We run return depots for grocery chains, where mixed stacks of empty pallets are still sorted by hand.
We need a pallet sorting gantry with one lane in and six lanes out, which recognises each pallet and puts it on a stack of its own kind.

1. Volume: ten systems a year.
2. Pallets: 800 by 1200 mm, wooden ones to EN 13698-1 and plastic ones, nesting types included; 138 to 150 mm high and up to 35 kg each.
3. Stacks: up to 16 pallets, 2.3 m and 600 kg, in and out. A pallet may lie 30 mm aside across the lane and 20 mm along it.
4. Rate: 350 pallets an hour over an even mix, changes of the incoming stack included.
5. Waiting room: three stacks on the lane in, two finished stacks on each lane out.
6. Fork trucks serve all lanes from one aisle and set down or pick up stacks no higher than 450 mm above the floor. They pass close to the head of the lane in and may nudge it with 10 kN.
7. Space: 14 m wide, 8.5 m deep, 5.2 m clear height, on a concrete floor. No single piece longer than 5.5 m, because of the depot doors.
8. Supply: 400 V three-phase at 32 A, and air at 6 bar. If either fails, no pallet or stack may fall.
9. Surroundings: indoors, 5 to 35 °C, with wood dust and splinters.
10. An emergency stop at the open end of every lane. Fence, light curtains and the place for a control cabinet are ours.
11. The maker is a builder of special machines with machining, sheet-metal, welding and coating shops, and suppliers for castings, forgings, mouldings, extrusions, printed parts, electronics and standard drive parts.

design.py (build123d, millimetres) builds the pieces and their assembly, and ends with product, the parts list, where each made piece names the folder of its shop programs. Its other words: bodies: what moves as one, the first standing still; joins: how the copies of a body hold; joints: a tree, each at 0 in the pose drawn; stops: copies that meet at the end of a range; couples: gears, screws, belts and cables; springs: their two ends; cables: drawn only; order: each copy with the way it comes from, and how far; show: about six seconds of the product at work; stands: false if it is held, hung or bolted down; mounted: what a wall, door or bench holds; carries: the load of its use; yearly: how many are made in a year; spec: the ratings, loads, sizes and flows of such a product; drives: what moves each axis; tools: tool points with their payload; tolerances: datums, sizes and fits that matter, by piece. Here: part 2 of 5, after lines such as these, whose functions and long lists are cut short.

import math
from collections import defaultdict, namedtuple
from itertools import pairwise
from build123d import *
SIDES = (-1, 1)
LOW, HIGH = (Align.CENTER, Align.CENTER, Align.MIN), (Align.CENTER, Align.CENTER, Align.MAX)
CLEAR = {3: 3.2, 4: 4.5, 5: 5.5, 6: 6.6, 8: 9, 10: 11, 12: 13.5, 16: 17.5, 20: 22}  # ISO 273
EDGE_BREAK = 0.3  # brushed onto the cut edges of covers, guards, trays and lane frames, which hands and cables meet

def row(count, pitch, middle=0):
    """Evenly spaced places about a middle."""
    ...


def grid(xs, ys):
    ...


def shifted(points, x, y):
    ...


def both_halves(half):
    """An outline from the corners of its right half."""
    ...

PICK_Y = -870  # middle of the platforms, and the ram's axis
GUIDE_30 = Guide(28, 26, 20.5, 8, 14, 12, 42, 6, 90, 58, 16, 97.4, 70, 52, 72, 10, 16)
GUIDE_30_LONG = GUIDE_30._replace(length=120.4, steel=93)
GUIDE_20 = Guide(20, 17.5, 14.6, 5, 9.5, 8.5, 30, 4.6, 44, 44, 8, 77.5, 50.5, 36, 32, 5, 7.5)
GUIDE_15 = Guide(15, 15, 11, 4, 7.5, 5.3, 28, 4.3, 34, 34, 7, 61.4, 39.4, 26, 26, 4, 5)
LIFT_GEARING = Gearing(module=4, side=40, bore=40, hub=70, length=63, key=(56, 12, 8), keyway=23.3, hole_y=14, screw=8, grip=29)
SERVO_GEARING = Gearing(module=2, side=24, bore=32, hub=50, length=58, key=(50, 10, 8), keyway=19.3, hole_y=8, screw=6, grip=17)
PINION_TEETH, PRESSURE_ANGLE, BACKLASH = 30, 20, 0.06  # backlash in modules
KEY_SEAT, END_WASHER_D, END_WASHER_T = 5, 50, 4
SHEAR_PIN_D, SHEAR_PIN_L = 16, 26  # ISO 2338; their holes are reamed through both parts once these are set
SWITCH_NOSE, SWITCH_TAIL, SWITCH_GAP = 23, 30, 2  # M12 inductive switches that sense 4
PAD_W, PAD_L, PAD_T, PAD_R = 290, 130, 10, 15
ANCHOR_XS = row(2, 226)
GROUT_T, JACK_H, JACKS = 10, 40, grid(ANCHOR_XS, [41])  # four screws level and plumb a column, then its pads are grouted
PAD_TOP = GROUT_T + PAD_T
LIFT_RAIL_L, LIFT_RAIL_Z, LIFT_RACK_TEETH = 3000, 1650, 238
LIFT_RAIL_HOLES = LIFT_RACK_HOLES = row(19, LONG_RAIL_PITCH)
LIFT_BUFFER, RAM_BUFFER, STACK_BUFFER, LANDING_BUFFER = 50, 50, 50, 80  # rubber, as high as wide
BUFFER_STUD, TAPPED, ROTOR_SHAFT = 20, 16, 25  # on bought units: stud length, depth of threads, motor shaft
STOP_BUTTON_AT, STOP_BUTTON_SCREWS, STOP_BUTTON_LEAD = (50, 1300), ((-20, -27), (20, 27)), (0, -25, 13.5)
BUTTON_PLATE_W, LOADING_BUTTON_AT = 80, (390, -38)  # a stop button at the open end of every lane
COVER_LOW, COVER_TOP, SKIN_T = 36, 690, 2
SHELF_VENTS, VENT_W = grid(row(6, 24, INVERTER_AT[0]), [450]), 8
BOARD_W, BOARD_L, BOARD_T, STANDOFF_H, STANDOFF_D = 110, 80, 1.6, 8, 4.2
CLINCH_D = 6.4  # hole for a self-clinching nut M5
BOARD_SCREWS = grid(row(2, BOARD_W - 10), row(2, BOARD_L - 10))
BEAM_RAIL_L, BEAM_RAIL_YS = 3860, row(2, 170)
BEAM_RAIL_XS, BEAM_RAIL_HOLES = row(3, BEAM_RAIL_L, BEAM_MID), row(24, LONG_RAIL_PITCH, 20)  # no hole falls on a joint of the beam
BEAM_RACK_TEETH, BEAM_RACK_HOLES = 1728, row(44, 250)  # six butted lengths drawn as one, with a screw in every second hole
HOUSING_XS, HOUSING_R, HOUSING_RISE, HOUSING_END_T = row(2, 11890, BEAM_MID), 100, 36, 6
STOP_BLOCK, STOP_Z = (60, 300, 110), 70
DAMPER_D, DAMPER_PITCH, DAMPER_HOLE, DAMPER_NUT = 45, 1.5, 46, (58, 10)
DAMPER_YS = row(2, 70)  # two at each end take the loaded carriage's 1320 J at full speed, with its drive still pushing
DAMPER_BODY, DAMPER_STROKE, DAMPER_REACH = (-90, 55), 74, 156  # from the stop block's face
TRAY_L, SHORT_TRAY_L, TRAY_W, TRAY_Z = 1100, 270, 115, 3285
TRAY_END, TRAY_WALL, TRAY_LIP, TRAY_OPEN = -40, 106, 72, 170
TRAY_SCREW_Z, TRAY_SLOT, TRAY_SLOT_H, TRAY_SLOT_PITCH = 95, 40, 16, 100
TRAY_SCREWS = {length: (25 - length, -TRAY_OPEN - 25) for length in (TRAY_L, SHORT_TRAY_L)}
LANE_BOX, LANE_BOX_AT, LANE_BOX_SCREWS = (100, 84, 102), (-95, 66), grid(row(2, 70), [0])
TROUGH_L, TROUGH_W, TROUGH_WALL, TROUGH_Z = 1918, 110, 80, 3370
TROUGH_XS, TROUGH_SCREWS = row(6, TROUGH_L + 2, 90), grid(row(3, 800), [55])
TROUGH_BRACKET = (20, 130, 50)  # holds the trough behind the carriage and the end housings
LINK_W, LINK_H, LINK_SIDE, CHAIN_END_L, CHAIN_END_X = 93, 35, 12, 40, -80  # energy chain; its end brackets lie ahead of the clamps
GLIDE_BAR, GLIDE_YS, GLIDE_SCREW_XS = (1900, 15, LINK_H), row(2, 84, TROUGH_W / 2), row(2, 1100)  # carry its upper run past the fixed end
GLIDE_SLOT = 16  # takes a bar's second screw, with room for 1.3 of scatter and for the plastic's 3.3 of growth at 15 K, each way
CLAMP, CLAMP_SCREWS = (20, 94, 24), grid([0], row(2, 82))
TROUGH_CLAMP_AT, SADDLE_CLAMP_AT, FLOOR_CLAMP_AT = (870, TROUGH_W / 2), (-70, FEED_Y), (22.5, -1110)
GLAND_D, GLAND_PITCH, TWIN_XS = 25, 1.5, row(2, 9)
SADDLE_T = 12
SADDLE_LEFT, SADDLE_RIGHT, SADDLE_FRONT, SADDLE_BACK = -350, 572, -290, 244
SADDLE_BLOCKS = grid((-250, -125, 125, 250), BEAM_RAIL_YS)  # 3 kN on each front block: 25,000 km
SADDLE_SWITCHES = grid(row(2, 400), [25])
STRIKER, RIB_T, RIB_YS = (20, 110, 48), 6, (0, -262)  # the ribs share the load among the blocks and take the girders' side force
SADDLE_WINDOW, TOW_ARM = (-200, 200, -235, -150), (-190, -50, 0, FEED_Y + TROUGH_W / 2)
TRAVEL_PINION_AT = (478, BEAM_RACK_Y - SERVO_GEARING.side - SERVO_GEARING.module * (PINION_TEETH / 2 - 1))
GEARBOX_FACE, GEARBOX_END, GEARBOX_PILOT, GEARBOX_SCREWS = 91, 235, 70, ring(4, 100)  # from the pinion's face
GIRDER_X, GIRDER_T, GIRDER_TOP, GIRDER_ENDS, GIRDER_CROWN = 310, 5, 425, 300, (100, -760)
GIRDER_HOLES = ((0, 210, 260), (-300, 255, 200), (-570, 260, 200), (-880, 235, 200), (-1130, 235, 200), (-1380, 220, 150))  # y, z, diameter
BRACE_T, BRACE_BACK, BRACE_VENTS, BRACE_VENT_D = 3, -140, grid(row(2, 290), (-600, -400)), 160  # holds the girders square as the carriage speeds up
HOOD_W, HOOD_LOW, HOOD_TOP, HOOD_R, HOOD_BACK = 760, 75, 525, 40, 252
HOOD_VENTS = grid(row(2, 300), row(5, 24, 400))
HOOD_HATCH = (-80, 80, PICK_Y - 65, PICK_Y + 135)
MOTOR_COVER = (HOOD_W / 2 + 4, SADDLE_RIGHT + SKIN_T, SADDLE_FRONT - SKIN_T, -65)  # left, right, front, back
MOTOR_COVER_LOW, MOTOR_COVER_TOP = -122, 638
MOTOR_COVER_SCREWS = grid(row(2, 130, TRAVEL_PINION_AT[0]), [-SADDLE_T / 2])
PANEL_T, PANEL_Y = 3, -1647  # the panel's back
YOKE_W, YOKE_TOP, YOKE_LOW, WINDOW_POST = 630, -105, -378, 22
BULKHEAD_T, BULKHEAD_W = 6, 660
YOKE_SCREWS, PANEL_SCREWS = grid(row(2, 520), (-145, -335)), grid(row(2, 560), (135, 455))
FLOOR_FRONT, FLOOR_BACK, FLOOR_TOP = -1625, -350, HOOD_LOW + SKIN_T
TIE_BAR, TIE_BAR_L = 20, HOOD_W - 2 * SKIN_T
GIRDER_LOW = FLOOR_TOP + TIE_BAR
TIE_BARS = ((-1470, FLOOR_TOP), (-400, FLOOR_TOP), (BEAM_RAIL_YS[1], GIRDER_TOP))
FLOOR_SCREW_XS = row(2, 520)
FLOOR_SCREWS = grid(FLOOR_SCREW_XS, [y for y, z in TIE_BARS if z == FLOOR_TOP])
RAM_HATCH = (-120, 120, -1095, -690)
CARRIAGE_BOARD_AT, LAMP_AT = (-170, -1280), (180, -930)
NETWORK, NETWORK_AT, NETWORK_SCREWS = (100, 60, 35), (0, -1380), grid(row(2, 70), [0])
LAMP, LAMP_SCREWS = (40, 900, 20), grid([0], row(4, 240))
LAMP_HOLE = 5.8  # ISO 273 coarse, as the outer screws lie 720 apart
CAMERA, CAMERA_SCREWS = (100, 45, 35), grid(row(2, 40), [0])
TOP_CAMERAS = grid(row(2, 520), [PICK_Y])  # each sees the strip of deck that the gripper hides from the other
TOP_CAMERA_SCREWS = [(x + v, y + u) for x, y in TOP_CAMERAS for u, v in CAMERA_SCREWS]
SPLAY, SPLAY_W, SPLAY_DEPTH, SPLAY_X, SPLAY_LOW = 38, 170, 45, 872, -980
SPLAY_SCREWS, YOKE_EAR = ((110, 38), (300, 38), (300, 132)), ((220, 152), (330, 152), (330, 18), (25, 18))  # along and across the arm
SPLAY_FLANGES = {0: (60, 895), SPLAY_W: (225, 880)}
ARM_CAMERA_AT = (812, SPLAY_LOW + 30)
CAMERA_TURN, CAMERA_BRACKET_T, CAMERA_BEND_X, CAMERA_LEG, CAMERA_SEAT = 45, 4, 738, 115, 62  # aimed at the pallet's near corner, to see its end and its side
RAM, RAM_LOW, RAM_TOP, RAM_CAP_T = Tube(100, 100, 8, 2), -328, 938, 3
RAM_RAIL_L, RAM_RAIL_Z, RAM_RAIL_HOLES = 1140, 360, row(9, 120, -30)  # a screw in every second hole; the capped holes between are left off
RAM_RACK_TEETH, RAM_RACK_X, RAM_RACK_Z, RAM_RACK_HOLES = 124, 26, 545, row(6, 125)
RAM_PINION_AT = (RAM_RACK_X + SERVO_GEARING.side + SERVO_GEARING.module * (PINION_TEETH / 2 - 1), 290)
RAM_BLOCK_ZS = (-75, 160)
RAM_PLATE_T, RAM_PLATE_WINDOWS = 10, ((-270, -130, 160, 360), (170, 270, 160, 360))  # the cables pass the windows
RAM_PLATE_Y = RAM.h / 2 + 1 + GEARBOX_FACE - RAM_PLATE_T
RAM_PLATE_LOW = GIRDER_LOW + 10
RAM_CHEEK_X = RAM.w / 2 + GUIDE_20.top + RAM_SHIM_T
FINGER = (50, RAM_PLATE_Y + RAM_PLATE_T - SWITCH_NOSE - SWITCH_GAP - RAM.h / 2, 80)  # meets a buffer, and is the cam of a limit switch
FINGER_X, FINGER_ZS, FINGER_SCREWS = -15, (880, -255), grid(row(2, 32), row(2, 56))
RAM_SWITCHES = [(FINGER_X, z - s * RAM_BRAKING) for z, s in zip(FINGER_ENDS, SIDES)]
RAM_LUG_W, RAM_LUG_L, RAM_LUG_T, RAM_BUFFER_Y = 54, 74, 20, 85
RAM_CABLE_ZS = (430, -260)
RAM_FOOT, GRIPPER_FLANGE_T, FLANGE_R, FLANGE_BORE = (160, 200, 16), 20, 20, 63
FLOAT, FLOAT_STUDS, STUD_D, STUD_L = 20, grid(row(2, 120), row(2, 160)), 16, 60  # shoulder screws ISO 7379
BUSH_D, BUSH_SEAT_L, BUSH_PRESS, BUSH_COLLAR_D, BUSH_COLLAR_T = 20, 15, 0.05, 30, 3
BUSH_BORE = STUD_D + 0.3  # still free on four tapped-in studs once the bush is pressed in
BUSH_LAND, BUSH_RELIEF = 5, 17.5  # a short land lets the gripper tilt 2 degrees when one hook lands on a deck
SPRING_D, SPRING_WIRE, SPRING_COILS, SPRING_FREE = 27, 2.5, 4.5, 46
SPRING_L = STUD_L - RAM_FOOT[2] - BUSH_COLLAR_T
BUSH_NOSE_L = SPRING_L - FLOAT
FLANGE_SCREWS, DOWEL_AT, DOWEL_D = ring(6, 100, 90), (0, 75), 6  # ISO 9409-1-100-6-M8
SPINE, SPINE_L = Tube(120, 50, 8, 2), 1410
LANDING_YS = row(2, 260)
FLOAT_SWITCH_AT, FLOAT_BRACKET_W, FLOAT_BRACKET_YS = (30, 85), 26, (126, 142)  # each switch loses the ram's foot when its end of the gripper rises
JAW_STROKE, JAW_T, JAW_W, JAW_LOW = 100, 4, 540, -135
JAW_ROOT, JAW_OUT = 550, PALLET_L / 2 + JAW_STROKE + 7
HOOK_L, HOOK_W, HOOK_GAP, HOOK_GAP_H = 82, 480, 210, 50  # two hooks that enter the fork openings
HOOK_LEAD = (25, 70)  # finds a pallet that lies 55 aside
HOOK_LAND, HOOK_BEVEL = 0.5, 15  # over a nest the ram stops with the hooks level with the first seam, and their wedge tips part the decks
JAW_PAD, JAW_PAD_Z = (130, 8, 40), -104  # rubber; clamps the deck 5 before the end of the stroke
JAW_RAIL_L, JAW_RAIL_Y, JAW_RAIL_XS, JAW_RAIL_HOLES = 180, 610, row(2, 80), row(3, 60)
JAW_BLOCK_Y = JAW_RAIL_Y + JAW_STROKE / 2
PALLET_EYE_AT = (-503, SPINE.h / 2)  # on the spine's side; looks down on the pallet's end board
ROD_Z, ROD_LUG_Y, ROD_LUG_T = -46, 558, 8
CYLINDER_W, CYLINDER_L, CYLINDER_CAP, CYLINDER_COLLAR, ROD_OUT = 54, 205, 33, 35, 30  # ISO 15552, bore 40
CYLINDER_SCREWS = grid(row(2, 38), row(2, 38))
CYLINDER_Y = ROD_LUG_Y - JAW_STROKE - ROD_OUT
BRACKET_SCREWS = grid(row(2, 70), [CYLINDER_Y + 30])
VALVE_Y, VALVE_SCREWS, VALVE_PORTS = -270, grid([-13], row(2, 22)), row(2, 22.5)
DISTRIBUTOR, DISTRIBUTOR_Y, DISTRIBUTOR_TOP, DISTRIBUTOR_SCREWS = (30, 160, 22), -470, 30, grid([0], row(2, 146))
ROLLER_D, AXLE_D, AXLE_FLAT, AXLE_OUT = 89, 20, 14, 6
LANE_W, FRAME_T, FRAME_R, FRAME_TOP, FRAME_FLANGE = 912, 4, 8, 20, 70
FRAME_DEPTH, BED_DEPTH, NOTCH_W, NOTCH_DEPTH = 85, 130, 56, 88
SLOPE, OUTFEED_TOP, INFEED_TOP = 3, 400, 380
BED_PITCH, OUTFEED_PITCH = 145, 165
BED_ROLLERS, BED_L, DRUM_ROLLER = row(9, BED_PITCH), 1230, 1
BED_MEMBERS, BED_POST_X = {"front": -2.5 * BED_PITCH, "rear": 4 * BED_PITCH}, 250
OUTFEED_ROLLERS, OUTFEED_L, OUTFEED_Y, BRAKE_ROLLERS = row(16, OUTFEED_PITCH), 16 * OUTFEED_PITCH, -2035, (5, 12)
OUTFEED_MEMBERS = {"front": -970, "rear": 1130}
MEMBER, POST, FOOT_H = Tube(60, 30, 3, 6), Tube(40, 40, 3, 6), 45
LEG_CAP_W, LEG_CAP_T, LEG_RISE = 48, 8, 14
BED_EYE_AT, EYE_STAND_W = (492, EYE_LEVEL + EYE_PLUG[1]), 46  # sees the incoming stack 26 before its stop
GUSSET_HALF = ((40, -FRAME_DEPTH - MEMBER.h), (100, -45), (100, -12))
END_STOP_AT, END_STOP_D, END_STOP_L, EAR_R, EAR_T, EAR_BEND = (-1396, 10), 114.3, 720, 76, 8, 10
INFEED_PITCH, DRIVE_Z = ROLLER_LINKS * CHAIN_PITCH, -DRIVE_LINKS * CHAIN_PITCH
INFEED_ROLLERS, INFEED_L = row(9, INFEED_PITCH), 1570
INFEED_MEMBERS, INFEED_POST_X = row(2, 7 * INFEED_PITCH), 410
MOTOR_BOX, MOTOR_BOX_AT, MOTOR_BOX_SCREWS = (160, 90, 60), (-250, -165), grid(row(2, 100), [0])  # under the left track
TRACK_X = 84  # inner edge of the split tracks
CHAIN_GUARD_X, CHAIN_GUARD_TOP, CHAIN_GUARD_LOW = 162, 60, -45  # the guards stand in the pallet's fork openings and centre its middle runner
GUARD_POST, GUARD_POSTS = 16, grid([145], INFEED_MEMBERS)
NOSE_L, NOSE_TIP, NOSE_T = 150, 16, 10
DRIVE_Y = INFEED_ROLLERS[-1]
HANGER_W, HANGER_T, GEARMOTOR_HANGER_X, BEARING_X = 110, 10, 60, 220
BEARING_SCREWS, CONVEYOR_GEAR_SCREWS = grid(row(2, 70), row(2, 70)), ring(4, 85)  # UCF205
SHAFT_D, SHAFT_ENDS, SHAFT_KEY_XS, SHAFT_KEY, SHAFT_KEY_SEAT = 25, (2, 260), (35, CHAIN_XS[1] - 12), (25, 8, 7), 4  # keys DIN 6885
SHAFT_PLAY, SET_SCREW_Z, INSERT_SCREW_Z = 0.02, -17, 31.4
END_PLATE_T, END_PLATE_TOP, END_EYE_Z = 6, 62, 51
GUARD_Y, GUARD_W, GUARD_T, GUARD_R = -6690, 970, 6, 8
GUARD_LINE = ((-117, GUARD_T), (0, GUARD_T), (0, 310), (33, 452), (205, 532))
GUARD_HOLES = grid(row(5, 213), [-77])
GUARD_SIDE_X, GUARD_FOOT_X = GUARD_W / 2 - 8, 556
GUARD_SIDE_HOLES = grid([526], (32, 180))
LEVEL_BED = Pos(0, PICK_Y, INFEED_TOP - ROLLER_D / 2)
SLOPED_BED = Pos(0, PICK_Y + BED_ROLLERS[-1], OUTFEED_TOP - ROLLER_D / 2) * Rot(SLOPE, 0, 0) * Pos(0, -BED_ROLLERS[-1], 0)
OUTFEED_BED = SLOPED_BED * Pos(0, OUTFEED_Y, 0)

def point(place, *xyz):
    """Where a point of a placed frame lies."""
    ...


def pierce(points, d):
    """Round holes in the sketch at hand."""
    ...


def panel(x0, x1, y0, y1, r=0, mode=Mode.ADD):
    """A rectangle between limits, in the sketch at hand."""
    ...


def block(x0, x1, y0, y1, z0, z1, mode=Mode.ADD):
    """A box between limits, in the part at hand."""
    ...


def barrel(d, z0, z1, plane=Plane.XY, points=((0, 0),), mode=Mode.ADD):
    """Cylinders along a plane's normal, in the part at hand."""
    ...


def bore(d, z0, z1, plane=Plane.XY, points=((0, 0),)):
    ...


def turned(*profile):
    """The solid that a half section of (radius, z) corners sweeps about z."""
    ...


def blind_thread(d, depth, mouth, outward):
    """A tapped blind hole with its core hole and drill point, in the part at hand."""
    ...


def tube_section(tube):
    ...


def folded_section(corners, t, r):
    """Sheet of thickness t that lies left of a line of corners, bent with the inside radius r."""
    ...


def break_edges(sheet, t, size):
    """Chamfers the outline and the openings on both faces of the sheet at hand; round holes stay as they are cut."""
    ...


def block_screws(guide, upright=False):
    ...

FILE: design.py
def make_housing_shell(edge_break=EDGE_BREAK):
    with BuildPart() as shell:
        with BuildSketch(Plane.XZ):
            with BuildLine():
                Line((HOUSING_R, 1), (HOUSING_R, HOUSING_RISE))
                CenterArc((0, HOUSING_RISE), HOUSING_R, 0, 180)
                Line((-HOUSING_R, HOUSING_RISE), (-HOUSING_R, 1))
                offset(amount=SKIN_T, side=Side.LEFT)
            make_face()
        extrude(amount=STOP_BLOCK[1] / 2 + HOUSING_END_T + 4, both=True)
        with BuildSketch(Plane.XZ):  # the dampers look through this notch
            Polygon((0, 0), (2 * HOUSING_R, 0), (2 * HOUSING_R, HOUSING_RISE + 2 * HOUSING_R), (0, HOUSING_RISE), align=None)
        extrude(amount=DAMPER_YS[1] + DAMPER_NUT[0] / 2 + 4, both=True, mode=Mode.SUBTRACT)
        break_edges(shell, SKIN_T, edge_break)
    return shell.part


def tray(length, edge_break):
    """Hangs behind the beam and runs from its column toward -x."""
    with BuildPart() as part:
        section = folded_section([(0, TRAY_WALL), (0, 0), (TRAY_W, 0), (TRAY_W, TRAY_LIP)], SKIN_T, SKIN_T)
        extrude(Plane.YZ * section, -length)
        block(-TRAY_OPEN, 0, 0, 22, 0, TRAY_WALL, Mode.SUBTRACT)  # clears the column's cap
        for x in range(-TRAY_OPEN - TRAY_SLOT_PITCH // 2, TRAY_SLOT - length, -TRAY_SLOT_PITCH):
            for y in (0, TRAY_W):  # tie slots, right through the bends
                block(*row(2, TRAY_SLOT, x), *row(2, TRAY_SLOT, y), 0, TRAY_SLOT_H, Mode.SUBTRACT)
        bore(CLEAR[6], -SKIN_T, 0, Plane.XZ, grid(TRAY_SCREWS[length], [TRAY_SCREW_Z]))
        bore(CLEAR[5], 0, SKIN_T, points=shifted(LANE_BOX_SCREWS, *LANE_BOX_AT))
        break_edges(part, SKIN_T, edge_break)
    return part.part


def make_cable_tray(edge_break=EDGE_BREAK):
    return tray(TRAY_L, edge_break)


def make_short_tray(edge_break=EDGE_BREAK):
    return tray(SHORT_TRAY_L, edge_break)


def make_trough_bracket():
    with BuildPart() as bracket:
        Box(*TROUGH_BRACKET, align=(Align.CENTER, Align.MAX, Align.CENTER))
        blind_thread(6, 12, (0, 0, 0), (0, 1, 0))
    return bracket.part


def make_chain_trough(edge_break=EDGE_BREAK):
    with BuildPart() as trough:
        section = folded_section([(0, TROUGH_WALL), (0, 0), (TROUGH_W, 0), (TROUGH_W, TROUGH_WALL)], SKIN_T, SKIN_T)
        extrude(Plane.YZ * section, TROUGH_L / 2, both=True)
        bore(CLEAR[6], -SKIN_T, 0, Plane.XZ, TROUGH_SCREWS)
        bore(16, -TROUGH_W, SKIN_T - TROUGH_W, Plane.XZ, TROUGH_SCREWS)  # for the driver
        bore(CLINCH_D, 0, SKIN_T, points=shifted(CLAMP_SCREWS + shifted(CLAMP_SCREWS, CHAIN_END_X, 0), *TROUGH_CLAMP_AT))
        bore(CLEAR[5], 0, SKIN_T, points=grid(GLIDE_SCREW_XS[:1], GLIDE_YS))
        with BuildSketch():
            with Locations(*grid(GLIDE_SCREW_XS[1:], GLIDE_YS)):
                SlotOverall(GLIDE_SLOT, CLEAR[5])
        extrude(amount=SKIN_T, mode=Mode.SUBTRACT)
        break_edges(trough, SKIN_T, edge_break)
    return trough.part


# ---------------------------------------------------------------- made pieces: carriage

SPLAY_FRAME = Plane((YOKE_W / 2, 0, YOKE_TOP), x_dir=(math.sin(math.radians(SPLAY)), 0, -math.cos(math.radians(SPLAY))), z_dir=(0, 1, 0))
CAMERA_FRAME = Plane(Pos(CAMERA_BEND_X, 0, 0) * Rot(0, 0, CAMERA_TURN) * Pos(-CAMERA_SEAT, CAMERA_BRACKET_T, 0) * Rot(-90, 0, 0))


def on_splay(points, side):
    """Points along and across a splayed arm, as x and z of the carriage."""
    return [(side * p.X, p.Z) for p in map(SPLAY_FRAME.from_local_coords, points)]


def make_saddle():
    with BuildPart() as saddle:
        with BuildSketch():
            panel(SADDLE_LEFT, SADDLE_RIGHT, SADDLE_FRONT, SADDLE_BACK, 8)
            panel(*TOW_ARM, 8)
            panel(*SADDLE_WINDOW, 30, Mode.SUBTRACT)
            pierce(shifted(CLAMP_SCREWS + shifted(CLAMP_SCREWS, CHAIN_END_X, 0), *SADDLE_CLAMP_AT), 5)
            for at in SADDLE_BLOCKS:
                pierce(shifted(block_screws(GUIDE_30), *at), CLEAR[10])
            pierce([TRAVEL_PINION_AT], GEARBOX_PILOT + 1)  # room to set the mesh
            pierce(shifted(GEARBOX_SCREWS, *TRAVEL_PINION_AT), CLEAR[8])
            pierce(SADDLE_SWITCHES, 12)
        extrude(amount=-SADDLE_T)
        for x, z in MOTOR_COVER_SCREWS:
            blind_thread(5, 12, (x, SADDLE_FRONT, z), (0, -1, 0))
    return saddle.part


def make_saddle_rib():
    with BuildPart() as rib:
        with BuildSketch(Plane.XZ) as outline:
            panel(-GIRDER_X, GIRDER_X, 0, RAM_PLATE_LOW)
            chamfer(outline.vertices().group_by(Axis.Y)[0], 10)  # clears the girders' welds
        extrude(amount=RIB_T / 2, both=True)
    return rib.part


def make_striker():
    with BuildPart() as striker:
        with BuildSketch(Plane.YZ):
            RectangleRounded(*STRIKER[1:], 5)
        extrude(amount=STRIKER[0] / 2, both=True)
    return striker.part


def make_girder():
    nose, heel, toe = PANEL_Y + BULKHEAD_T, SADDLE_BACK - 20, SADDLE_FRONT + 10
    with BuildPart() as girder:
        with BuildSketch(Plane.YZ):
            Polygon((heel, 0), (heel, GIRDER_ENDS), *grid(GIRDER_CROWN, [GIRDER_TOP]), (nose, GIRDER_ENDS), (nose, YOKE_LOW + 25),
                    (nose + 50, YOKE_LOW + 25), (nose + 100, GIRDER_LOW), (toe - 60, GIRDER_LOW), (toe, 0), align=None)
            for y, z, d in GIRDER_HOLES:
                pierce([(y, z)], d)
        extrude(amount=GIRDER_T / 2, both=True)
    return girder.part


def make_girder_brace():
    with BuildPart() as brace:
        with BuildSketch():
            panel(-GIRDER_X, GIRDER_X, PICK_Y + RAM_PLATE_Y + RAM_PLATE_T, BRACE_BACK)
            pierce(BRACE_VENTS, BRACE_VENT_D)
        extrude(amount=BRACE_T)
    return brace.part


def make_tie_bar():
    with BuildPart() as bar:
        Box(TIE_BAR_L, TIE_BAR, TIE_BAR, align=LOW)
        bore(5, 0, TIE_BAR, points=grid(FLOOR_SCREW_XS, [0]))
        for s in SIDES:
            blind_thread(5, 12, (s * TIE_BAR_L / 2, 0, TIE_BAR / 2), (s, 0, 0))
    return bar.part


def make_ram_plate():
    tongue = RAM_CHEEK_X + RAM_PLATE_T + 15
    with BuildPart() as plate:
        with BuildSketch(Plane.XZ):
            panel(-GIRDER_X, GIRDER_X, RAM_PLATE_LOW, GIRDER_TOP - 10)
            panel(-tongue, tongue, RAM_SWITCHES[1][1] - 22, RAM_PLATE_LOW)
            pierce(RAM_SWITCHES, 12)
            for window in RAM_PLATE_WINDOWS:
                panel(*window, 30, Mode.SUBTRACT)
            pierce([RAM_PINION_AT], GEARBOX_PILOT + 1)
            pierce(shifted(GEARBOX_SCREWS, *RAM_PINION_AT), CLEAR[8])
        extrude(amount=-RAM_PLATE_T)
    return plate.part


def make_ram_cheek():
    with BuildPart() as cheek:
        with BuildSketch(Plane.YZ):
            panel(-32, RAM_PLATE_Y, RAM_BLOCK_ZS[0] - 45, RAM_BLOCK_ZS[1] + 45)
            for z in RAM_BLOCK_ZS:
                pierce(shifted(block_screws(GUIDE_20, upright=True), 0, z), CLEAR[5])
        extrude(amount=RAM_PLATE_T / 2, both=True)
    return cheek.part


def make_ram_lug():
    with BuildPart() as lug:
        with BuildSketch():
            panel(*row(2, RAM_LUG_W), RAM_PLATE_Y - RAM_LUG_L - RAM_BUFFER_Y, RAM_PLATE_Y - RAM_BUFFER_Y)
            pierce([(0, 0)], 10)
        extrude(amount=-RAM_LUG_T)
    return lug.part


def make_hood_bulkhead():
    with BuildPart() as bulkhead:
        with BuildSketch(Plane.XZ):
            panel(*row(2, BULKHEAD_W), FLOOR_TOP + 10, HOOD_TOP - 45, 15)
            panel(-255, 255, FLOOR_TOP + 45, HOOD_TOP - 80, 30, Mode.SUBTRACT)
            pierce(PANEL_SCREWS, 5)
        extrude(amount=-BULKHEAD_T)
    return bulkhead.part


def make_yoke():
    with BuildPart() as yoke:
        with BuildSketch(Plane.XZ):
            Polygon(*both_halves(on_splay(YOKE_EAR, 1)), align=None)
            panel(-225, 225, YOKE_LOW + 60, YOKE_TOP - 75, 30, Mode.SUBTRACT)
            pierce(YOKE_SCREWS + on_splay(SPLAY_SCREWS, 1) + on_splay(SPLAY_SCREWS, -1), 5)
        extrude(amount=-BULKHEAD_T)
    return yoke.part


def make_front_panel(edge_break=EDGE_BREAK):
    half = ((YOKE_W / 2, YOKE_LOW), (YOKE_W / 2, YOKE_TOP), (HOOD_W / 2, HOOD_LOW), (HOOD_W / 2, HOOD_TOP))
    window = ((YOKE_W / 2 - WINDOW_POST, YOKE_TOP), (HOOD_W / 2 - WINDOW_POST, HOOD_LOW))
    with BuildPart() as front:
        with BuildSketch(Plane.XZ) as outline:
            Polygon(*both_halves(half), align=None)
            fillet(outline.vertices().group_by(Axis.Y)[-1], HOOD_R)
            Polygon(*both_halves(window), align=None, mode=Mode.SUBTRACT)
            pierce(YOKE_SCREWS + PANEL_SCREWS, CLEAR[5])
        extrude(amount=PANEL_T)
        break_edges(front, PANEL_T, edge_break)
    return front.part


def make_right_camera_arm(edge_break=EDGE_BREAK):
    edge, long = 3 * PANEL_T, 1100
    with BuildPart() as arm:
        section = folded_section([(0, SPLAY_DEPTH), (0, -PANEL_T), (SPLAY_W, -PANEL_T), (SPLAY_W, SPLAY_DEPTH)], PANEL_T, 4)
        extrude(SPLAY_FRAME.location * Plane.YZ.location * section, long)
        with Locations(SPLAY_FRAME):  # the flanges stop short of the root and of the camera
            for across, (start, end) in SPLAY_FLANGES.items():
                for span in ((0, start), (end, long)):
                    block(*span, across - edge, across + edge, -PANEL_T, SPLAY_DEPTH, Mode.SUBTRACT)
        block(YOKE_W / 2 + 0.5, SPLAY_X, -PANEL_T, SPLAY_DEPTH, SPLAY_LOW, 0, Mode.INTERSECT)
        bore(CLEAR[5], 0, PANEL_T, Plane.XZ, on_splay(SPLAY_SCREWS, 1) + shifted(CAMERA_SCREWS, *ARM_CAMERA_AT))
        break_edges(arm, PANEL_T, edge_break)
    return arm.part


def make_left_camera_arm(edge_break=EDGE_BREAK):
    with BuildPart() as arm:
        mirror(make_right_camera_arm(edge_break), about=Plane.YZ)
    return arm.part


def make_camera_bracket():
    """Lies behind the right arm's tip, and turns its camera toward the pallet; turned over, it serves the left."""
    tip = Vector(CAMERA_BEND_X, 0) - Vector(CAMERA_LEG, 0).rotate(Axis.Z, CAMERA_TURN)
    with BuildPart() as bracket:
        section = folded_section([tip, (CAMERA_BEND_X, 0), (ARM_CAMERA_AT[0] + 35, 0)], CAMERA_BRACKET_T, CAMERA_BRACKET_T)
        extrude(section, CAMERA[1] / 2, both=True)
        bore(5, -CAMERA_BRACKET_T, 0, Plane.XZ, shifted(CAMERA_SCREWS, ARM_CAMERA_AT[0], 0))
        bore(CLEAR[5], -CAMERA_BRACKET_T, 0, CAMERA_FRAME, CAMERA_SCREWS)
    return bracket.part


def make_hood(edge_break=EDGE_BREAK):
    x = HOOD_W / 2
    with BuildPart() as hood:
        section = folded_section([(x, HOOD_LOW), (x, HOOD_TOP), (-x, HOOD_TOP), (-x, HOOD_LOW)], SKIN_T, HOOD_R - SKIN_T)
        extrude(Plane.XZ.offset(-HOOD_BACK) * section, HOOD_BACK - PANEL_Y - 0.5)
        with BuildSketch(Plane.XY.offset(HOOD_TOP)):
            panel(*HOOD_HATCH, 12)
        extrude(amount=-SKIN_T, mode=Mode.SUBTRACT)
        bore(CLEAR[5], -x, x, Plane.YZ, shifted(TIE_BARS, 0, TIE_BAR / 2))
        break_edges(hood, SKIN_T, edge_break)
    return hood.part


def make_hood_back(edge_break=EDGE_BREAK):
    with BuildPart() as back:
        with BuildSketch(Plane.XZ) as outline:
            panel(*row(2, TIE_BAR_L), HOOD_LOW, HOOD_TOP - SKIN_T)
            fillet(outline.vertices().group_by(Axis.Y)[-1], HOOD_R - SKIN_T)
            with Locations(*HOOD_VENTS):
                SlotOverall(200, VENT_W, mode=Mode.SUBTRACT)
        extrude(amount=SKIN_T)
        break_edges(back, SKIN_T, edge_break)
    return back.part


def make_hood_floor(edge_break=EDGE_BREAK):
    with BuildPart() as floor:
        with BuildSketch():
            panel(*row(2, TIE_BAR_L - 2), FLOOR_FRONT, FLOOR_BACK)
            panel(*RAM_HATCH, 15, Mode.SUBTRACT)
            for s in SIDES:
                panel(s * (GIRDER_X - 4), s * (GIRDER_X + GIRDER_T + 4), FLOOR_FRONT, FLOOR_FRONT + 95, mode=Mode.SUBTRACT)
            pierce(FLOOR_SCREWS + shifted(NETWORK_SCREWS, *NETWORK_AT) + TOP_CAMERA_SCREWS, CLEAR[5])
            pierce(shifted(LAMP_SCREWS, *LAMP_AT), LAMP_HOLE)
            pierce([LAMP_AT, *TOP_CAMERAS], 16)  # for their leads
            pierce(shifted([p[::-1] for p in BOARD_SCREWS], *CARRIAGE_BOARD_AT), STANDOFF_D)
            pierce(shifted([p[::-1] for p in CLAMP_SCREWS], *FLOOR_CLAMP_AT), CLINCH_D)
        extrude(amount=SKIN_T)
        break_edges(floor, SKIN_T, edge_break)
    return floor.part


def make_motor_cover(edge_break=EDGE_BREAK):
    left, right, front, back = MOTOR_COVER
    with BuildPart() as cover:
        section = folded_section([(left, front), (right, front), (right, back), (left, back)], SKIN_T, SKIN_T)
        extrude(Plane.XY.offset(MOTOR_COVER_LOW) * section, MOTOR_COVER_TOP - MOTOR_COVER_LOW)
        block(left, right, back - 15, back, MOTOR_COVER_LOW, 0, Mode.SUBTRACT)  # stands on the saddle
        block(left, right, front + 105, back, MOTOR_COVER_LOW, -2 * SADDLE_T, Mode.SUBTRACT)  # passes over the rack
        bore(CLEAR[5], -front - SKIN_T, -front, Plane.XZ, MOTOR_COVER_SCREWS)
        break_edges(cover, SKIN_T, edge_break)
    return cover.part


def make_motor_cover_lid(edge_break=EDGE_BREAK):
    with BuildPart() as lid:
        with BuildSketch():
            panel(*MOTOR_COVER, 2 * SKIN_T)
        extrude(amount=SKIN_T)
        break_edges(lid, SKIN_T, edge_break)
    return lid.part


# ---------------------------------------------------------------- made pieces: ram and gripper


def make_ram():
    rack = [(RAM_RACK_X + SERVO_GEARING.hole_y, RAM_RACK_Z + z) for z in RAM_RACK_HOLES]
    fingers = [p for z in FINGER_ZS for p in shifted(FINGER_SCREWS, FINGER_X, z)]
    with BuildPart() as ram:
        extrude(Plane.XY.offset(RAM_LOW) * tube_section(RAM), RAM_TOP - RAM_LOW)
        bore(5, -RAM.w, RAM.w, Plane.YZ, [(0, RAM_RAIL_Z + z) for z in RAM_RAIL_HOLES])
        bore(6, -RAM.h, 0, Plane.XZ, rack)
        bore(8, -RAM.h, 0, Plane.XZ, fingers)
        bore(GLAND_D, 0, RAM.h, Plane.XZ, grid([0], RAM_CABLE_ZS))
    return ram.part


def make_ram_cap():
    with BuildPart() as cap:
        with BuildSketch():
            RectangleRounded(RAM.w - RAM.wall, RAM.h - RAM.wall, 3)
        extrude(amount=RAM_CAP_T)
    return cap.part


def make_stop_finger():
    with BuildPart() as finger:
        Box(*FINGER, align=(Align.CENTER, Align.MIN, Align.CENTER))
        bore(CLEAR[8], -FINGER[1], 0, Plane.XZ, FINGER_SCREWS)
    return finger.part


def make_ram_foot():
    w, length, t = RAM_FOOT
    with BuildPart() as foot:
        with BuildSketch():
            RectangleRounded(w, length, FLANGE_R)
            pierce(FLOAT_STUDS, BUSH_D)
            pierce([(0, 0)], FLANGE_BORE)
        extrude(amount=-t)
    return foot.part


def make_gripper_flange():
    with BuildPart() as flange:
        with BuildSketch():
            RectangleRounded(*RAM_FOOT[:2], FLANGE_R)
            pierce(FLOAT_STUDS, 12)
            pierce(FLANGE_SCREWS, CLEAR[8])
            pierce([DOWEL_AT], DOWEL_D)
            pierce([(0, 0)], FLANGE_BORE)
        extrude(amount=-GRIPPER_FLANGE_T)
    return flange.part


def make_float_bush():
    """Pressed into the ram's foot from below; its nose guides the spring and ends the float."""
    nose = -BUSH_COLLAR_T - BUSH_NOSE_L
    with BuildPart() as bush:
        barrel(BUSH_D + BUSH_PRESS, 0, BUSH_SEAT_L)
        barrel(BUSH_COLLAR_D, -BUSH_COLLAR_T, 0)
        barrel(BUSH_D, nose, -BUSH_COLLAR_T)
        chamfer([bush.edges().sort_by(Axis.Z)[k] for k in (0, -1)], 0.5)
        bore(BUSH_BORE, nose, BUSH_SEAT_L)
        bore(BUSH_RELIEF, nose, -BUSH_COLLAR_T)
        bore(BUSH_RELIEF, BUSH_LAND - BUSH_COLLAR_T, BUSH_SEAT_L)
    return bush.part


def make_float_spring():
    # The coils are drawn as their envelope
    with BuildPart() as spring:
        barrel(SPRING_D, 0, SPRING_L)
        bore(SPRING_D - 2 * SPRING_WIRE, 0, SPRING_L)
    return spring.part


def make_spine():
    rails = [(x, s * (JAW_RAIL_Y + y)) for s in SIDES for x, y in grid(JAW_RAIL_XS, JAW_RAIL_HOLES)]
    with BuildPart() as spine:
        extrude(Plane.XZ * tube_section(SPINE), SPINE_L / 2, both=True)
        bore(4, -SPINE.h, 0, points=rails)
        bore(6, -SPINE.h, 0, points=[(x, s * y) for s in SIDES for x, y in BRACKET_SCREWS])
        bore(12, -SPINE.h, 0, points=grid([0], LANDING_YS))
        bore(8, 0, SPINE.h, points=FLANGE_SCREWS)
        bore(DOWEL_D + 0.1, 0, SPINE.h, points=[DOWEL_AT])
        bore(5, 0, SPINE.h, points=[(FLOAT_SWITCH_AT[0], s * y) for s in SIDES for y in FLOAT_BRACKET_YS])
        bore(6, 0, SPINE.w, Plane.YZ, [(PALLET_EYE_AT[0], 0)])
        bore(4, 0, SPINE.h, points=shifted(VALVE_SCREWS, 0, VALVE_Y) + shifted(DISTRIBUTOR_SCREWS, 0, DISTRIBUTOR_Y))
    return spine.part


def float_switch_seat():
    """The height of a float switch's shoulder above the spine."""
    return GRIPPER_FLANGE_T + STUD_L + SWITCH_GAP + SWITCH_NOSE


def make_float_bracket():
    """Stands on the spine and reaches over the ram's foot."""
    web, top, y = RAM_FOOT[1] / 2 + 8, float_switch_seat() - JAW_T, FLOAT_SWITCH_AT[1]
    with BuildPart() as bracket:
        section = folded_section([(y - 17, top), (web, top), (web, 0), (FLOAT_BRACKET_YS[-1] + 10, 0)], JAW_T, JAW_T)
        extrude(Plane.YZ * section, FLOAT_BRACKET_W / 2, both=True)
        bore(12, top, top + JAW_T, points=[(0, y)])
        bore(CLEAR[5], 0, JAW_T, points=grid([0], FLOAT_BRACKET_YS))
    return bracket.part

def make_jaw():
    top, shoulder, tip = -GUIDE_15.top, JAW_OUT - 65, JAW_OUT - HOOK_L
    with BuildPart() as jaw:
        section = folded_section([(tip, JAW_LOW), (JAW_OUT, JAW_LOW), (JAW_OUT, top), (JAW_ROOT, top)], JAW_T, JAW_T)
        extrude(Plane.YZ * section, JAW_W / 2, both=True)
        block(*row(2, HOOK_GAP), 0, JAW_OUT, JAW_LOW, JAW_LOW + HOOK_GAP_H, Mode.SUBTRACT)  # clears the pallet's middle block
        for s in SIDES:
            block(s * HOOK_W / 2, s * JAW_W, 0, JAW_OUT, JAW_LOW, JAW_LOW + HOOK_GAP_H, Mode.SUBTRACT)  # clears a nesting pallet's outer feet
        with BuildSketch(Plane.XY.offset(JAW_LOW)):  # leads the hooks in
            Polygon((HOOK_GAP / 2, tip), (HOOK_GAP / 2 + HOOK_LEAD[0], tip), (HOOK_GAP / 2, tip + HOOK_LEAD[1]), align=None)
            Polygon((HOOK_W / 2, tip), (HOOK_W / 2, tip + HOOK_LEAD[1]), (HOOK_W / 2 - HOOK_LEAD[0], tip), align=None)
            mirror(about=Plane.YZ)
        extrude(amount=JAW_T, both=True, mode=Mode.SUBTRACT)
        with BuildSketch(Plane.YZ.shift_origin((0, tip, JAW_LOW))):  # wedge tips
            Polygon((0, HOOK_LAND), ((JAW_T - HOOK_LAND) / math.tan(math.radians(HOOK_BEVEL)), JAW_T), (0, JAW_T), align=None)
        extrude(amount=JAW_W / 2, both=True, mode=Mode.SUBTRACT)
        with BuildSketch(Plane.XY.offset(top)):
            Polygon((60, JAW_ROOT), (JAW_W / 2, JAW_ROOT), (JAW_W / 2, shoulder), (130, shoulder), align=None)
            mirror(about=Plane.YZ)
        extrude(amount=-JAW_T, mode=Mode.SUBTRACT)
        bore(CLEAR[4], top - JAW_T, top, points=[p for x in JAW_RAIL_XS for p in shifted(block_screws(GUIDE_15), x, JAW_BLOCK_Y)])
    return jaw.part


def make_jaw_pad():
    w, t, h = JAW_PAD
    with BuildPart() as pad:
        with BuildSketch(Plane.XZ):
            RectangleRounded(w, h, 4)
        extrude(amount=t)
    return pad.part


def make_rod_lug():
    with BuildPart() as lug:
        with BuildSketch(Plane.XZ) as outline:
            panel(-20, 20, -18, -ROD_Z - GUIDE_15.top - JAW_T)
            fillet(outline.vertices().group_by(Axis.Y)[0], 10)
            pierce([(0, 0)], 12.5)
        extrude(amount=-ROD_LUG_T)
    return lug.part


def make_cylinder_bracket():
    with BuildPart() as bracket:
        section = folded_section([(44, 0), (0, 0), (0, ROD_Z - 30)], JAW_T, JAW_T)
        extrude(Plane.YZ * section, 48, both=True)
        bore(CYLINDER_COLLAR + 0.5, -JAW_T, 0, Plane.XZ, [(0, ROD_Z)])
        bore(CLEAR[6], -JAW_T, 0, Plane.XZ, shifted(CYLINDER_SCREWS, 0, ROD_Z))
        bore(CLEAR[6], -JAW_T, 0, points=shifted(BRACKET_SCREWS, 0, -CYLINDER_Y))
    return bracket.part


# ---------------------------------------------------------------- made pieces: conveyors


def side_frame(length, depth, rollers):
    """An angle along y with drop-in slots for the axles; its outer face is x = 0, its flange points to +x."""
    with BuildPart() as frame:
        section = folded_section([(0, FRAME_TOP), (0, -depth), (FRAME_FLANGE, -depth)], FRAME_T, FRAME_R)
        extrude(Plane.XZ * section, length / 2, both=True)
        with Locations(*[(0, y, -AXLE_D / 2) for y in rollers]):
            Box(3 * FRAME_T, AXLE_FLAT + 0.4, 2 * FRAME_TOP, align=LOW, mode=Mode.SUBTRACT)
    return frame.part


def make_bed_frame(edge_break=EDGE_BREAK):
    with BuildPart() as frame:
        add(side_frame(BED_L, BED_DEPTH, BED_ROLLERS))
        with BuildSketch(Plane.YZ):  # a notch between each two rollers; the platform's slats sink into them
            with Locations(*grid(row(len(BED_ROLLERS) - 1, BED_PITCH), [0])):
                RectangleRounded(NOTCH_W, 2 * NOTCH_DEPTH, 6)
        extrude(amount=FRAME_T, mode=Mode.SUBTRACT)
        break_edges(frame, FRAME_T, edge_break)
    return frame.part


def make_outfeed_frame(edge_break=EDGE_BREAK):
    with BuildPart() as frame:
        add(side_frame(OUTFEED_L / 2, FRAME_DEPTH, row(len(OUTFEED_ROLLERS) // 2, OUTFEED_PITCH)))  # two butt-welded lengths that fit the brake
        break_edges(frame, FRAME_T, edge_break)
    return frame.part


def make_infeed_frame(edge_break=EDGE_BREAK):
    with BuildPart() as frame:
        add(side_frame(INFEED_L, FRAME_DEPTH, INFEED_ROLLERS))
        for s in SIDES:  # the flange is cut back for the drive chain
            block(0, FRAME_FLANGE, s * (DRIVE_Y - 52), s * INFEED_L, -FRAME_DEPTH, FRAME_R + 2 * FRAME_T - FRAME_DEPTH, Mode.SUBTRACT)
        break_edges(frame, FRAME_T, edge_break)
    return frame.part


def make_cross_member():
    with BuildPart() as member:
        extrude(Plane.YZ * tube_section(MEMBER), LANE_W / 2, both=True)
    return member.part


def post(bed, y, z, slope=0):
    """Stands on its levelling foot and reaches up to the point y, z of a bed."""
    length = round(point(bed, 0, y, z).Z - FOOT_H, 2)
    with BuildPart() as part:
        extrude(tube_section(POST), length + POST.w)
        split(bisect_by=Plane(Pos(0, 0, length) * Rot(slope, 0, 0)), keep=Keep.BOTTOM)
    return part.part


def make_front_bed_post():
    return post(SLOPED_BED, BED_MEMBERS["front"], -BED_DEPTH - MEMBER.h, SLOPE)


def make_rear_bed_post():
    return post(SLOPED_BED, BED_MEMBERS["rear"], -BED_DEPTH - MEMBER.h, SLOPE)


def make_level_bed_post():
    return post(LEVEL_BED, 0, -BED_DEPTH - MEMBER.h)


def make_infeed_post():
    return post(LEVEL_BED, 0, -FRAME_DEPTH - MEMBER.h)


def make_front_leg():
    return post(OUTFEED_BED, OUTFEED_MEMBERS["front"], LEG_RISE)


def make_rear_leg():
    return post(OUTFEED_BED, OUTFEED_MEMBERS["rear"], LEG_RISE)


def make_leg_gusset():
    with BuildPart() as gusset:
        with BuildSketch(Plane.YZ) as outline:
            Polygon(*both_halves(GUSSET_HALF), align=None)
            fillet(outline.vertices(), 6)
        extrude(amount=-FRAME_T)
    return gusset.part


def make_leg_cap():
    with BuildPart() as cap:
        with BuildSketch():
            RectangleRounded(LEG_CAP_W, LEG_CAP_W, 4)
            pierce([(0, 0)], 6)
        extrude(amount=LEG_CAP_T)
    return cap.part


def make_button_plate():
    with BuildPart() as plate:
        with BuildSketch():
            RectangleRounded(BUTTON_PLATE_W, BUTTON_PLATE_W, 4)
            pierce(STOP_BUTTON_SCREWS, 4)
        extrude(amount=LEG_CAP_T)
    return plate.part


def make_eye_stand():
    """Rises beside the infeed's lift bed from its rear cross member."""
    (left, right), low = row(2, EYE_STAND_W, BED_EYE_AT[0]), -BED_DEPTH - MEMBER.h
    with BuildPart() as stand:
        with BuildSketch(Plane.XZ) as outline:
            panel(left, right, low, BED_EYE_AT[1] + 16)
            panel(LANE_W / 2 - 70, right, low, -BED_DEPTH - 2)
            fillet(outline.vertices(), 4)
            pierce([BED_EYE_AT], 6)
        extrude(amount=-LEG_CAP_T)
    return stand.part


def make_box_plate():
    with BuildPart() as plate:
        with BuildSketch():
            panel(*row(2, MOTOR_BOX[0]), -MOTOR_BOX[1] / 2, -FRAME_DEPTH - MEMBER.r - MOTOR_BOX_AT[1], 4)
            pierce(MOTOR_BOX_SCREWS, CLEAR[5])
        extrude(amount=-FRAME_T)
    return plate.part


def make_chain_guard(edge_break=EDGE_BREAK):
    """Covers the right track's chains; its short leg bears on the inner frame, and its long one is notched round the rollers' hubs."""
    guide = TRACK_X - FRAME_T
    with BuildPart() as guard:
        section = folded_section([(CHAIN_GUARD_X, CHAIN_GUARD_LOW), (CHAIN_GUARD_X, CHAIN_GUARD_TOP), (guide, CHAIN_GUARD_TOP), (guide, AXLE_D / 2 + 2)], FRAME_T, FRAME_T)
        extrude(Plane.XZ * section, INFEED_L / 2, both=True)
        with BuildSketch(Plane.YZ.offset(CHAIN_GUARD_X)):
            with Locations(*grid(INFEED_ROLLERS, [CHAIN_GUARD_LOW])):
                SlotCenterToCenter(-2 * CHAIN_GUARD_LOW, 54, rotation=90)
        extrude(amount=-FRAME_T, mode=Mode.SUBTRACT)
        bore(CLEAR[6], 0, CHAIN_GUARD_TOP, points=GUARD_POSTS)
        break_edges(guard, FRAME_T, edge_break)
    return guard.part


def make_guide_nose():
    with BuildPart() as nose:
        with BuildSketch() as outline:
            Polygon((TRACK_X - FRAME_T, 0), (CHAIN_GUARD_X - NOSE_TIP, -NOSE_L), (CHAIN_GUARD_X, -NOSE_L), (CHAIN_GUARD_X, 0), align=None)
            fillet(outline.vertices().group_by(Axis.Y)[0], 6)
        extrude(amount=NOSE_T / 2, both=True)
    return nose.part


def make_guard_post():
    top = CHAIN_GUARD_TOP - FRAME_T
    with BuildPart() as part:
        block(*row(2, GUARD_POST), *row(2, GUARD_POST), FRAME_T - FRAME_DEPTH, top)
        blind_thread(6, 12, (0, 0, top), (0, 0, 1))
    return part.part


def make_end_stop_ear(edge_break=EDGE_BREAK):
    """The origin lies on the tube's axis; the flange points to +x and covers the end of the frame."""
    back = -OUTFEED_L / 2 - END_STOP_AT[0]
    with BuildPart() as ear:
        extrude(folded_section([((LANE_W - END_STOP_L) / 2, back), (0, back), (0, -EAR_R)], EAR_T, EAR_BEND), EAR_R, both=True)
        with BuildSketch(Plane.YZ):
            panel(0, back, -EAR_R, EAR_R)
            Circle(EAR_R)
            pierce([(0, 0)], 8)  # vents the tube
        extrude(amount=LANE_W, mode=Mode.INTERSECT)
        break_edges(ear, EAR_T, edge_break)
    return ear.part


def make_end_stop_tube():
    with BuildPart() as tube:
        barrel(END_STOP_D, *row(2, END_STOP_L), Plane.YZ)
        bore(END_STOP_D - 2 * FRAME_T, *row(2, END_STOP_L), Plane.YZ)
    return tube.part


def make_infeed_end_plate(edge_break=EDGE_BREAK):
    with BuildPart() as plate:
        with BuildSketch(Plane.XZ):
            panel(*row(2, LANE_W + 12), -FRAME_DEPTH - 6, END_PLATE_TOP, 6)
            pierce([(0, END_EYE_Z)], 11)  # for the loading eye
        extrude(amount=END_PLATE_T)
        break_edges(plate, END_PLATE_T, edge_break)
    return plate.part


def hanger(screws, d):
    """Hangs under the rear cross member; the origin lies on the drive shaft."""
    half, y, top = HANGER_W / 2, INFEED_MEMBERS[-1] - DRIVE_Y, -FRAME_DEPTH - MEMBER.h - DRIVE_Z
    with BuildPart() as plate:
        with BuildSketch(Plane.YZ):
            Polygon((-half, -half), (half, -half), (half, half), (y + 40, top), (y - 24, top), (y - 24, 20), align=None)
            pierce([(0, 0)], SHAFT_D + 15)
            pierce(screws, d)
        extrude(amount=HANGER_T)
    return plate.part


def make_bearing_hanger():
    with BuildPart() as plate:
        add(hanger(BEARING_SCREWS, 10))
        block(0, HANGER_T, *row(2, SHAFT_D + 5), -HANGER_W, 0, Mode.SUBTRACT)  # the half shaft comes up through this slot
    return plate.part


def make_gearmotor_hanger():
    return hanger(CONVEYOR_GEAR_SCREWS, CLEAR[8])


def make_half_shaft():
    """Along z, from the middle of the lane; the keyways look toward +x."""
    with BuildPart() as shaft:
        barrel(SHAFT_D - SHAFT_PLAY, *SHAFT_ENDS)
        chamfer(shaft.edges().filter_by(GeomType.CIRCLE), 1)
        with BuildSketch(Plane.YZ.offset(SHAFT_D / 2 - SHAFT_KEY_SEAT)):
            with Locations(*grid([0], SHAFT_KEY_XS)):
                SlotOverall(*SHAFT_KEY[:2], rotation=90)
        extrude(amount=SHAFT_KEY_SEAT, mode=Mode.SUBTRACT)
    return shaft.part


def make_guard(edge_break=EDGE_BREAK):
    with BuildPart() as guard:
        extrude(Plane.YZ * folded_section(GUARD_LINE[::-1], GUARD_T, GUARD_R), GUARD_W / 2, both=True)
        bore(CLEAR[16], 0, GUARD_T, points=GUARD_HOLES)
        break_edges(guard, GUARD_T, edge_break)
    return guard.part


def make_right_guard_side(edge_break=EDGE_BREAK):
    back, top = GUARD_LINE[-1]
    with BuildPart() as side:
        section = folded_section([(GUARD_SIDE_X - GUARD_T, top), (GUARD_SIDE_X - GUARD_T, 0), (GUARD_FOOT_X, 0)], GUARD_T, GUARD_R)
        extrude(Plane.XZ * section, -back)
        with BuildSketch(Plane.YZ) as room:  # the room under the guard
            Polygon((0, -top), (2 * back, -top), (2 * back, top), *GUARD_LINE[:1:-1], align=None)
            offset(amount=-GUARD_T, kind=Kind.INTERSECTION)
            fillet([room.vertices().sort_by_distance((*p, 0))[0] for p in GUARD_LINE[2:4]], GUARD_R)
        extrude(amount=GUARD_FOOT_X, mode=Mode.INTERSECT)
        bore(CLEAR[16], 0, GUARD_T, points=GUARD_SIDE_HOLES)
        break_edges(side, GUARD_T, edge_break)
    return side.part


def make_left_guard_side(edge_break=EDGE_BREAK):
    with BuildPart() as side:
        mirror(make_right_guard_side(edge_break), about=Plane.YZ)
    return side.part


def make_interface_board():
    with BuildPart() as board:
        with BuildSketch():
            Rectangle(BOARD_W, BOARD_L)
            pierce(BOARD_SCREWS, CLEAR[3])
        extrude(amount=BOARD_T)
    return board.part


# ---------------------------------------------------------------- bought pieces: fasteners

CAP_HEADS = {4: (7, 3), 5: (8.5, 4), 6: (10, 5), 8: (13, 6), 10: (16, 8), 12: (18, 10), 16: (24, 14)}  # ISO 4762: head, key
BUTTON_HEADS = {3: (5.7, 1.65, 2), 5: (9.5, 2.75, 3), 6: (10.5, 3.3, 4)}  # ISO 7380: head, its height, key
HEX_HEADS = {10: (16, 6.4), 16: (24, 10)}  # ISO 4017: across flats, height


def hexagon(across, z0, z1, mode=Mode.ADD):
    """A hexagon prism, in the part at hand."""
    with BuildSketch(Plane.XY.offset(z0)) as section:
        RegularPolygon(across / 2, 6, major_radius=False)
    extrude(section.sketch, z1 - z0, mode=mode)


def make_cap_screw(d, length):
    head, key = CAP_HEADS[d]
    with BuildPart() as screw:
        barrel(d, -length, 0)
        barrel(head, 0, d)
        hexagon(key, 0.45 * d, d, Mode.SUBTRACT)
    return screw.part


def make_button_screw(d, length):
    head, height, key = BUTTON_HEADS[d]
    with BuildPart() as screw:
        add(turned((0, -length), (d / 2, -length), (d / 2, 0), (head / 2, 0), (0.45 * head, 0.45 * height), (0.27 * head, height), (0, height)))
        hexagon(key, 0.3 * height, height, Mode.SUBTRACT)
    return screw.part


def make_hex_bolt(d, length):
    with BuildPart() as bolt:
        barrel(d, -length, 0)
        hexagon(HEX_HEADS[d][0], 0, HEX_HEADS[d][1])
    return bolt.part


def make_set_screw(d, length):
    with BuildPart() as screw:
        barrel(d, -length, 0)
        hexagon(d / 2, -d / 2, 0, Mode.SUBTRACT)
    return screw.part


def make_rod_nut():
    with BuildPart() as nut:
        hexagon(18, 0, 6)
        bore(12, 0, 6)
    return nut.part


def make_shoulder_screw():
    with BuildPart() as screw:
        barrel(12, -18, 0)
        barrel(STUD_D, 0, STUD_L)
        barrel(24, STUD_L, STUD_L + 11)
        hexagon(8, STUD_L + 5, STUD_L + 11, Mode.SUBTRACT)
    return screw.part


def make_floor_anchor():
    # Stud, washer and nut above the floor; the wedge in the concrete is left off
    with BuildPart() as anchor:
        barrel(20, -PAD_TOP, 30)
        barrel(37, 0, 3)
        hexagon(30, 3, 21)
    return anchor.part


def make_levelling_screw():
    """Stands on its thrust pad."""
    with BuildPart() as screw:
        barrel(32, 0, 3)
        barrel(16, 0, JACK_H)
        hexagon(8, JACK_H - 8, JACK_H, Mode.SUBTRACT)
    return screw.part


def make_grout_bed():
    with BuildPart() as bed:
        with BuildSketch():
            RectangleRounded(PAD_W, PAD_L, PAD_R)
            pierce(grid(ANCHOR_XS, [0]), 20)
        extrude(amount=GROUT_T)
        with Locations(*JACKS):
            add(make_levelling_screw(), mode=Mode.SUBTRACT)
    return bed.part


def make_guard_anchor():
    # Head and shank of a concrete screw, as far as the floor
    with BuildPart() as anchor:
        barrel(16, -GUARD_T, 0)
        hexagon(21, 0, 10)
    return anchor.part


def make_standoff():
    with BuildPart() as standoff:
        barrel(STANDOFF_D, 0, STANDOFF_H)
        bore(3, 0, STANDOFF_H)
    return standoff.part


def make_clinch_nut():
    with BuildPart() as nut:
        barrel(CLINCH_D, -0.9, 0)
        barrel(8.7, 0, 2)
        bore(5, -1, 2)
    return nut.part


def parallel_pin(d, length):
    with BuildPart() as pin:
        barrel(d, 0, length)
        chamfer(pin.edges().filter_by(GeomType.CIRCLE), d / 10)
    return pin.part


def make_dowel():
    return parallel_pin(DOWEL_D, 20)


def make_shear_pin():
    return parallel_pin(SHEAR_PIN_D, SHEAR_PIN_L)


def parallel_key(length, w, h):
    """DIN 6885 A, along z, standing on x = 0."""
    with BuildPart() as key:
        with BuildSketch(Plane.YZ):
            SlotOverall(length, w, rotation=90)
        extrude(amount=h)
    return key.part


def make_lift_key():
    return parallel_key(*LIFT_GEARING.key)


def make_servo_key():
    return parallel_key(*SERVO_GEARING.key)


def make_shaft_key():
    return parallel_key(*SHAFT_KEY)


def rubber_buffer(size, stud):
    with BuildPart() as buffer:
        barrel(size, 0, size)
        chamfer(buffer.edges().sort_by(Axis.Z)[-1], size / 10)
        barrel(stud, -BUFFER_STUD, 0)
    return buffer.part


def make_lift_buffer():
    return rubber_buffer(LIFT_BUFFER, 10)


def make_ram_buffer():
    return rubber_buffer(RAM_BUFFER, 10)


def make_stack_buffer():
    return rubber_buffer(STACK_BUFFER, 10)


def make_large_buffer():
    return rubber_buffer(LANDING_BUFFER, 12)


def make_damper_body():
    """Its stop collar bears on z = 0."""
    with BuildPart() as body:
        barrel(DAMPER_D, *DAMPER_BODY)
        barrel(DAMPER_NUT[0], 0, DAMPER_NUT[1])
        bore(30, -DAMPER_STROKE, 20)
        bore(14.1, 0, DAMPER_BODY[1])
    return body.part


def make_damper_rod():
    with BuildPart() as rod:
        barrel(29.9, 0, 20)
        barrel(14, 0, DAMPER_REACH)
        barrel(35, DAMPER_REACH - 22, DAMPER_REACH)
    return rod.part


def make_damper_nut():
    with BuildPart() as nut:
        barrel(DAMPER_NUT[0], 0, DAMPER_NUT[1])
        bore(DAMPER_D, 0, DAMPER_NUT[1])
        with PolarLocations(DAMPER_NUT[0] / 2, 4):
            Box(5, 7, DAMPER_NUT[1], align=LOW, mode=Mode.SUBTRACT)
    return nut.part


def make_levelling_foot():
    # Pad, spindle, lock nut and ribbed tube insert, as set; the screw that holds the pad to the floor is left off
    with BuildPart() as foot:
        add(turned((0, 0), (55, 0), (55, 5), (16, 14), (8, 14), (8, FOOT_H), (0, FOOT_H)))
        hexagon(24, FOOT_H - 12, FOOT_H - 4)
        block(*row(2, POST.w), *row(2, POST.h), FOOT_H - 4, FOOT_H)
        with BuildSketch(Plane.XY.offset(FOOT_H)):
            RectangleRounded(POST.w - 2 * POST.wall, POST.h - 2 * POST.wall, POST.r - POST.wall)
        extrude(amount=30)
    return foot.part


# ---------------------------------------------------------------- bought pieces: guides and racks


def rail_section(guide, play=0):
    w, n, h = guide.w / 2 + play, guide.waist / 2 + play, guide.h
    half = ((w, 0), (w, 0.45 * h), (n, 0.58 * h), (n, 0.68 * h), (w, 0.8 * h), (w, h + play))
    with BuildSketch(Plane.YZ) as section:
        Polygon(*both_halves(half), align=None)
    return section.sketch


def rail(guide, length, holes):
    with BuildPart() as part:
        extrude(rail_section(guide), length / 2, both=True)
        with Locations(*[(x, 0, guide.h) for x in holes]):
            CounterBoreHole(CLEAR[guide.screw] / 2, guide.head / 2, guide.sink)
    return part.part


def guide_block(guide):
    with BuildPart() as part:
        block(*row(2, guide.steel), *row(2, guide.body), guide.gap, guide.top)
        block(*row(2, guide.steel), *row(2, guide.block_w), guide.top - guide.flange, guide.top)
        block(*row(2, guide.length), *row(2, guide.body - 2), guide.gap, guide.top - 2)  # end caps with wipers
        extrude(rail_section(guide, 0.05), guide.length, both=True, mode=Mode.SUBTRACT)
        bore(guide.thread, guide.top - guide.deep, guide.top, points=block_screws(guide))
    return part.part


def make_lift_rail():
    return rail(GUIDE_30, LIFT_RAIL_L, LIFT_RAIL_HOLES)


def make_beam_rail():
    return rail(GUIDE_30, BEAM_RAIL_L, BEAM_RAIL_HOLES)


def make_ram_rail():
    return rail(GUIDE_20, RAM_RAIL_L, RAM_RAIL_HOLES)


def make_jaw_rail():
    return rail(GUIDE_15, JAW_RAIL_L, JAW_RAIL_HOLES)


def make_lift_block():
    return guide_block(GUIDE_30)


def make_beam_block():
    return guide_block(GUIDE_30_LONG)


def make_ram_block():
    return guide_block(GUIDE_20)


def make_jaw_block():
    return guide_block(GUIDE_15)


def rack(gearing, teeth, holes):
    """Along x with a gap at x = 0; its back is y = 0, its seat z = 0."""
    m, lean = gearing.module, math.tan(math.radians(PRESSURE_ANGLE))
    pitch, root = math.pi * m, gearing.side - 2.25 * m
    tip_half, root_half, end = pitch / 4 - m * lean, pitch / 4 + 1.25 * m * lean, teeth * pitch / 2
    tooth = ((root_half, root), (tip_half, gearing.side), (-tip_half, gearing.side), (-root_half, root))
    corners = [(-end, 0), (end, 0), (end, root), *[p for x in row(teeth, -pitch) for p in shifted(tooth, x, 0)], (-end, root)]
    with BuildPart() as part:
        extrude(Face(Wire.make_polygon(corners)), gearing.side, dir=(0, 0, 1))
        with Locations(*[(x, gearing.hole_y, gearing.side) for x in holes]):
            CounterBoreHole(CLEAR[gearing.screw] / 2, CAP_HEADS[gearing.screw][0] / 2 + 0.5, gearing.side - gearing.grip, gearing.side)
    return part.part


def make_lift_rack():
    return rack(LIFT_GEARING, LIFT_RACK_TEETH, LIFT_RACK_HOLES)


def make_beam_rack():
    return rack(SERVO_GEARING, BEAM_RACK_TEETH, BEAM_RACK_HOLES)


def make_ram_rack():
    return rack(SERVO_GEARING, RAM_RACK_TEETH, RAM_RACK_HOLES)


# ---------------------------------------------------------------- bought pieces: drives


def key_seat(gearing):
    return Pos(gearing.bore / 2 - KEY_SEAT, 0, gearing.length / 2)
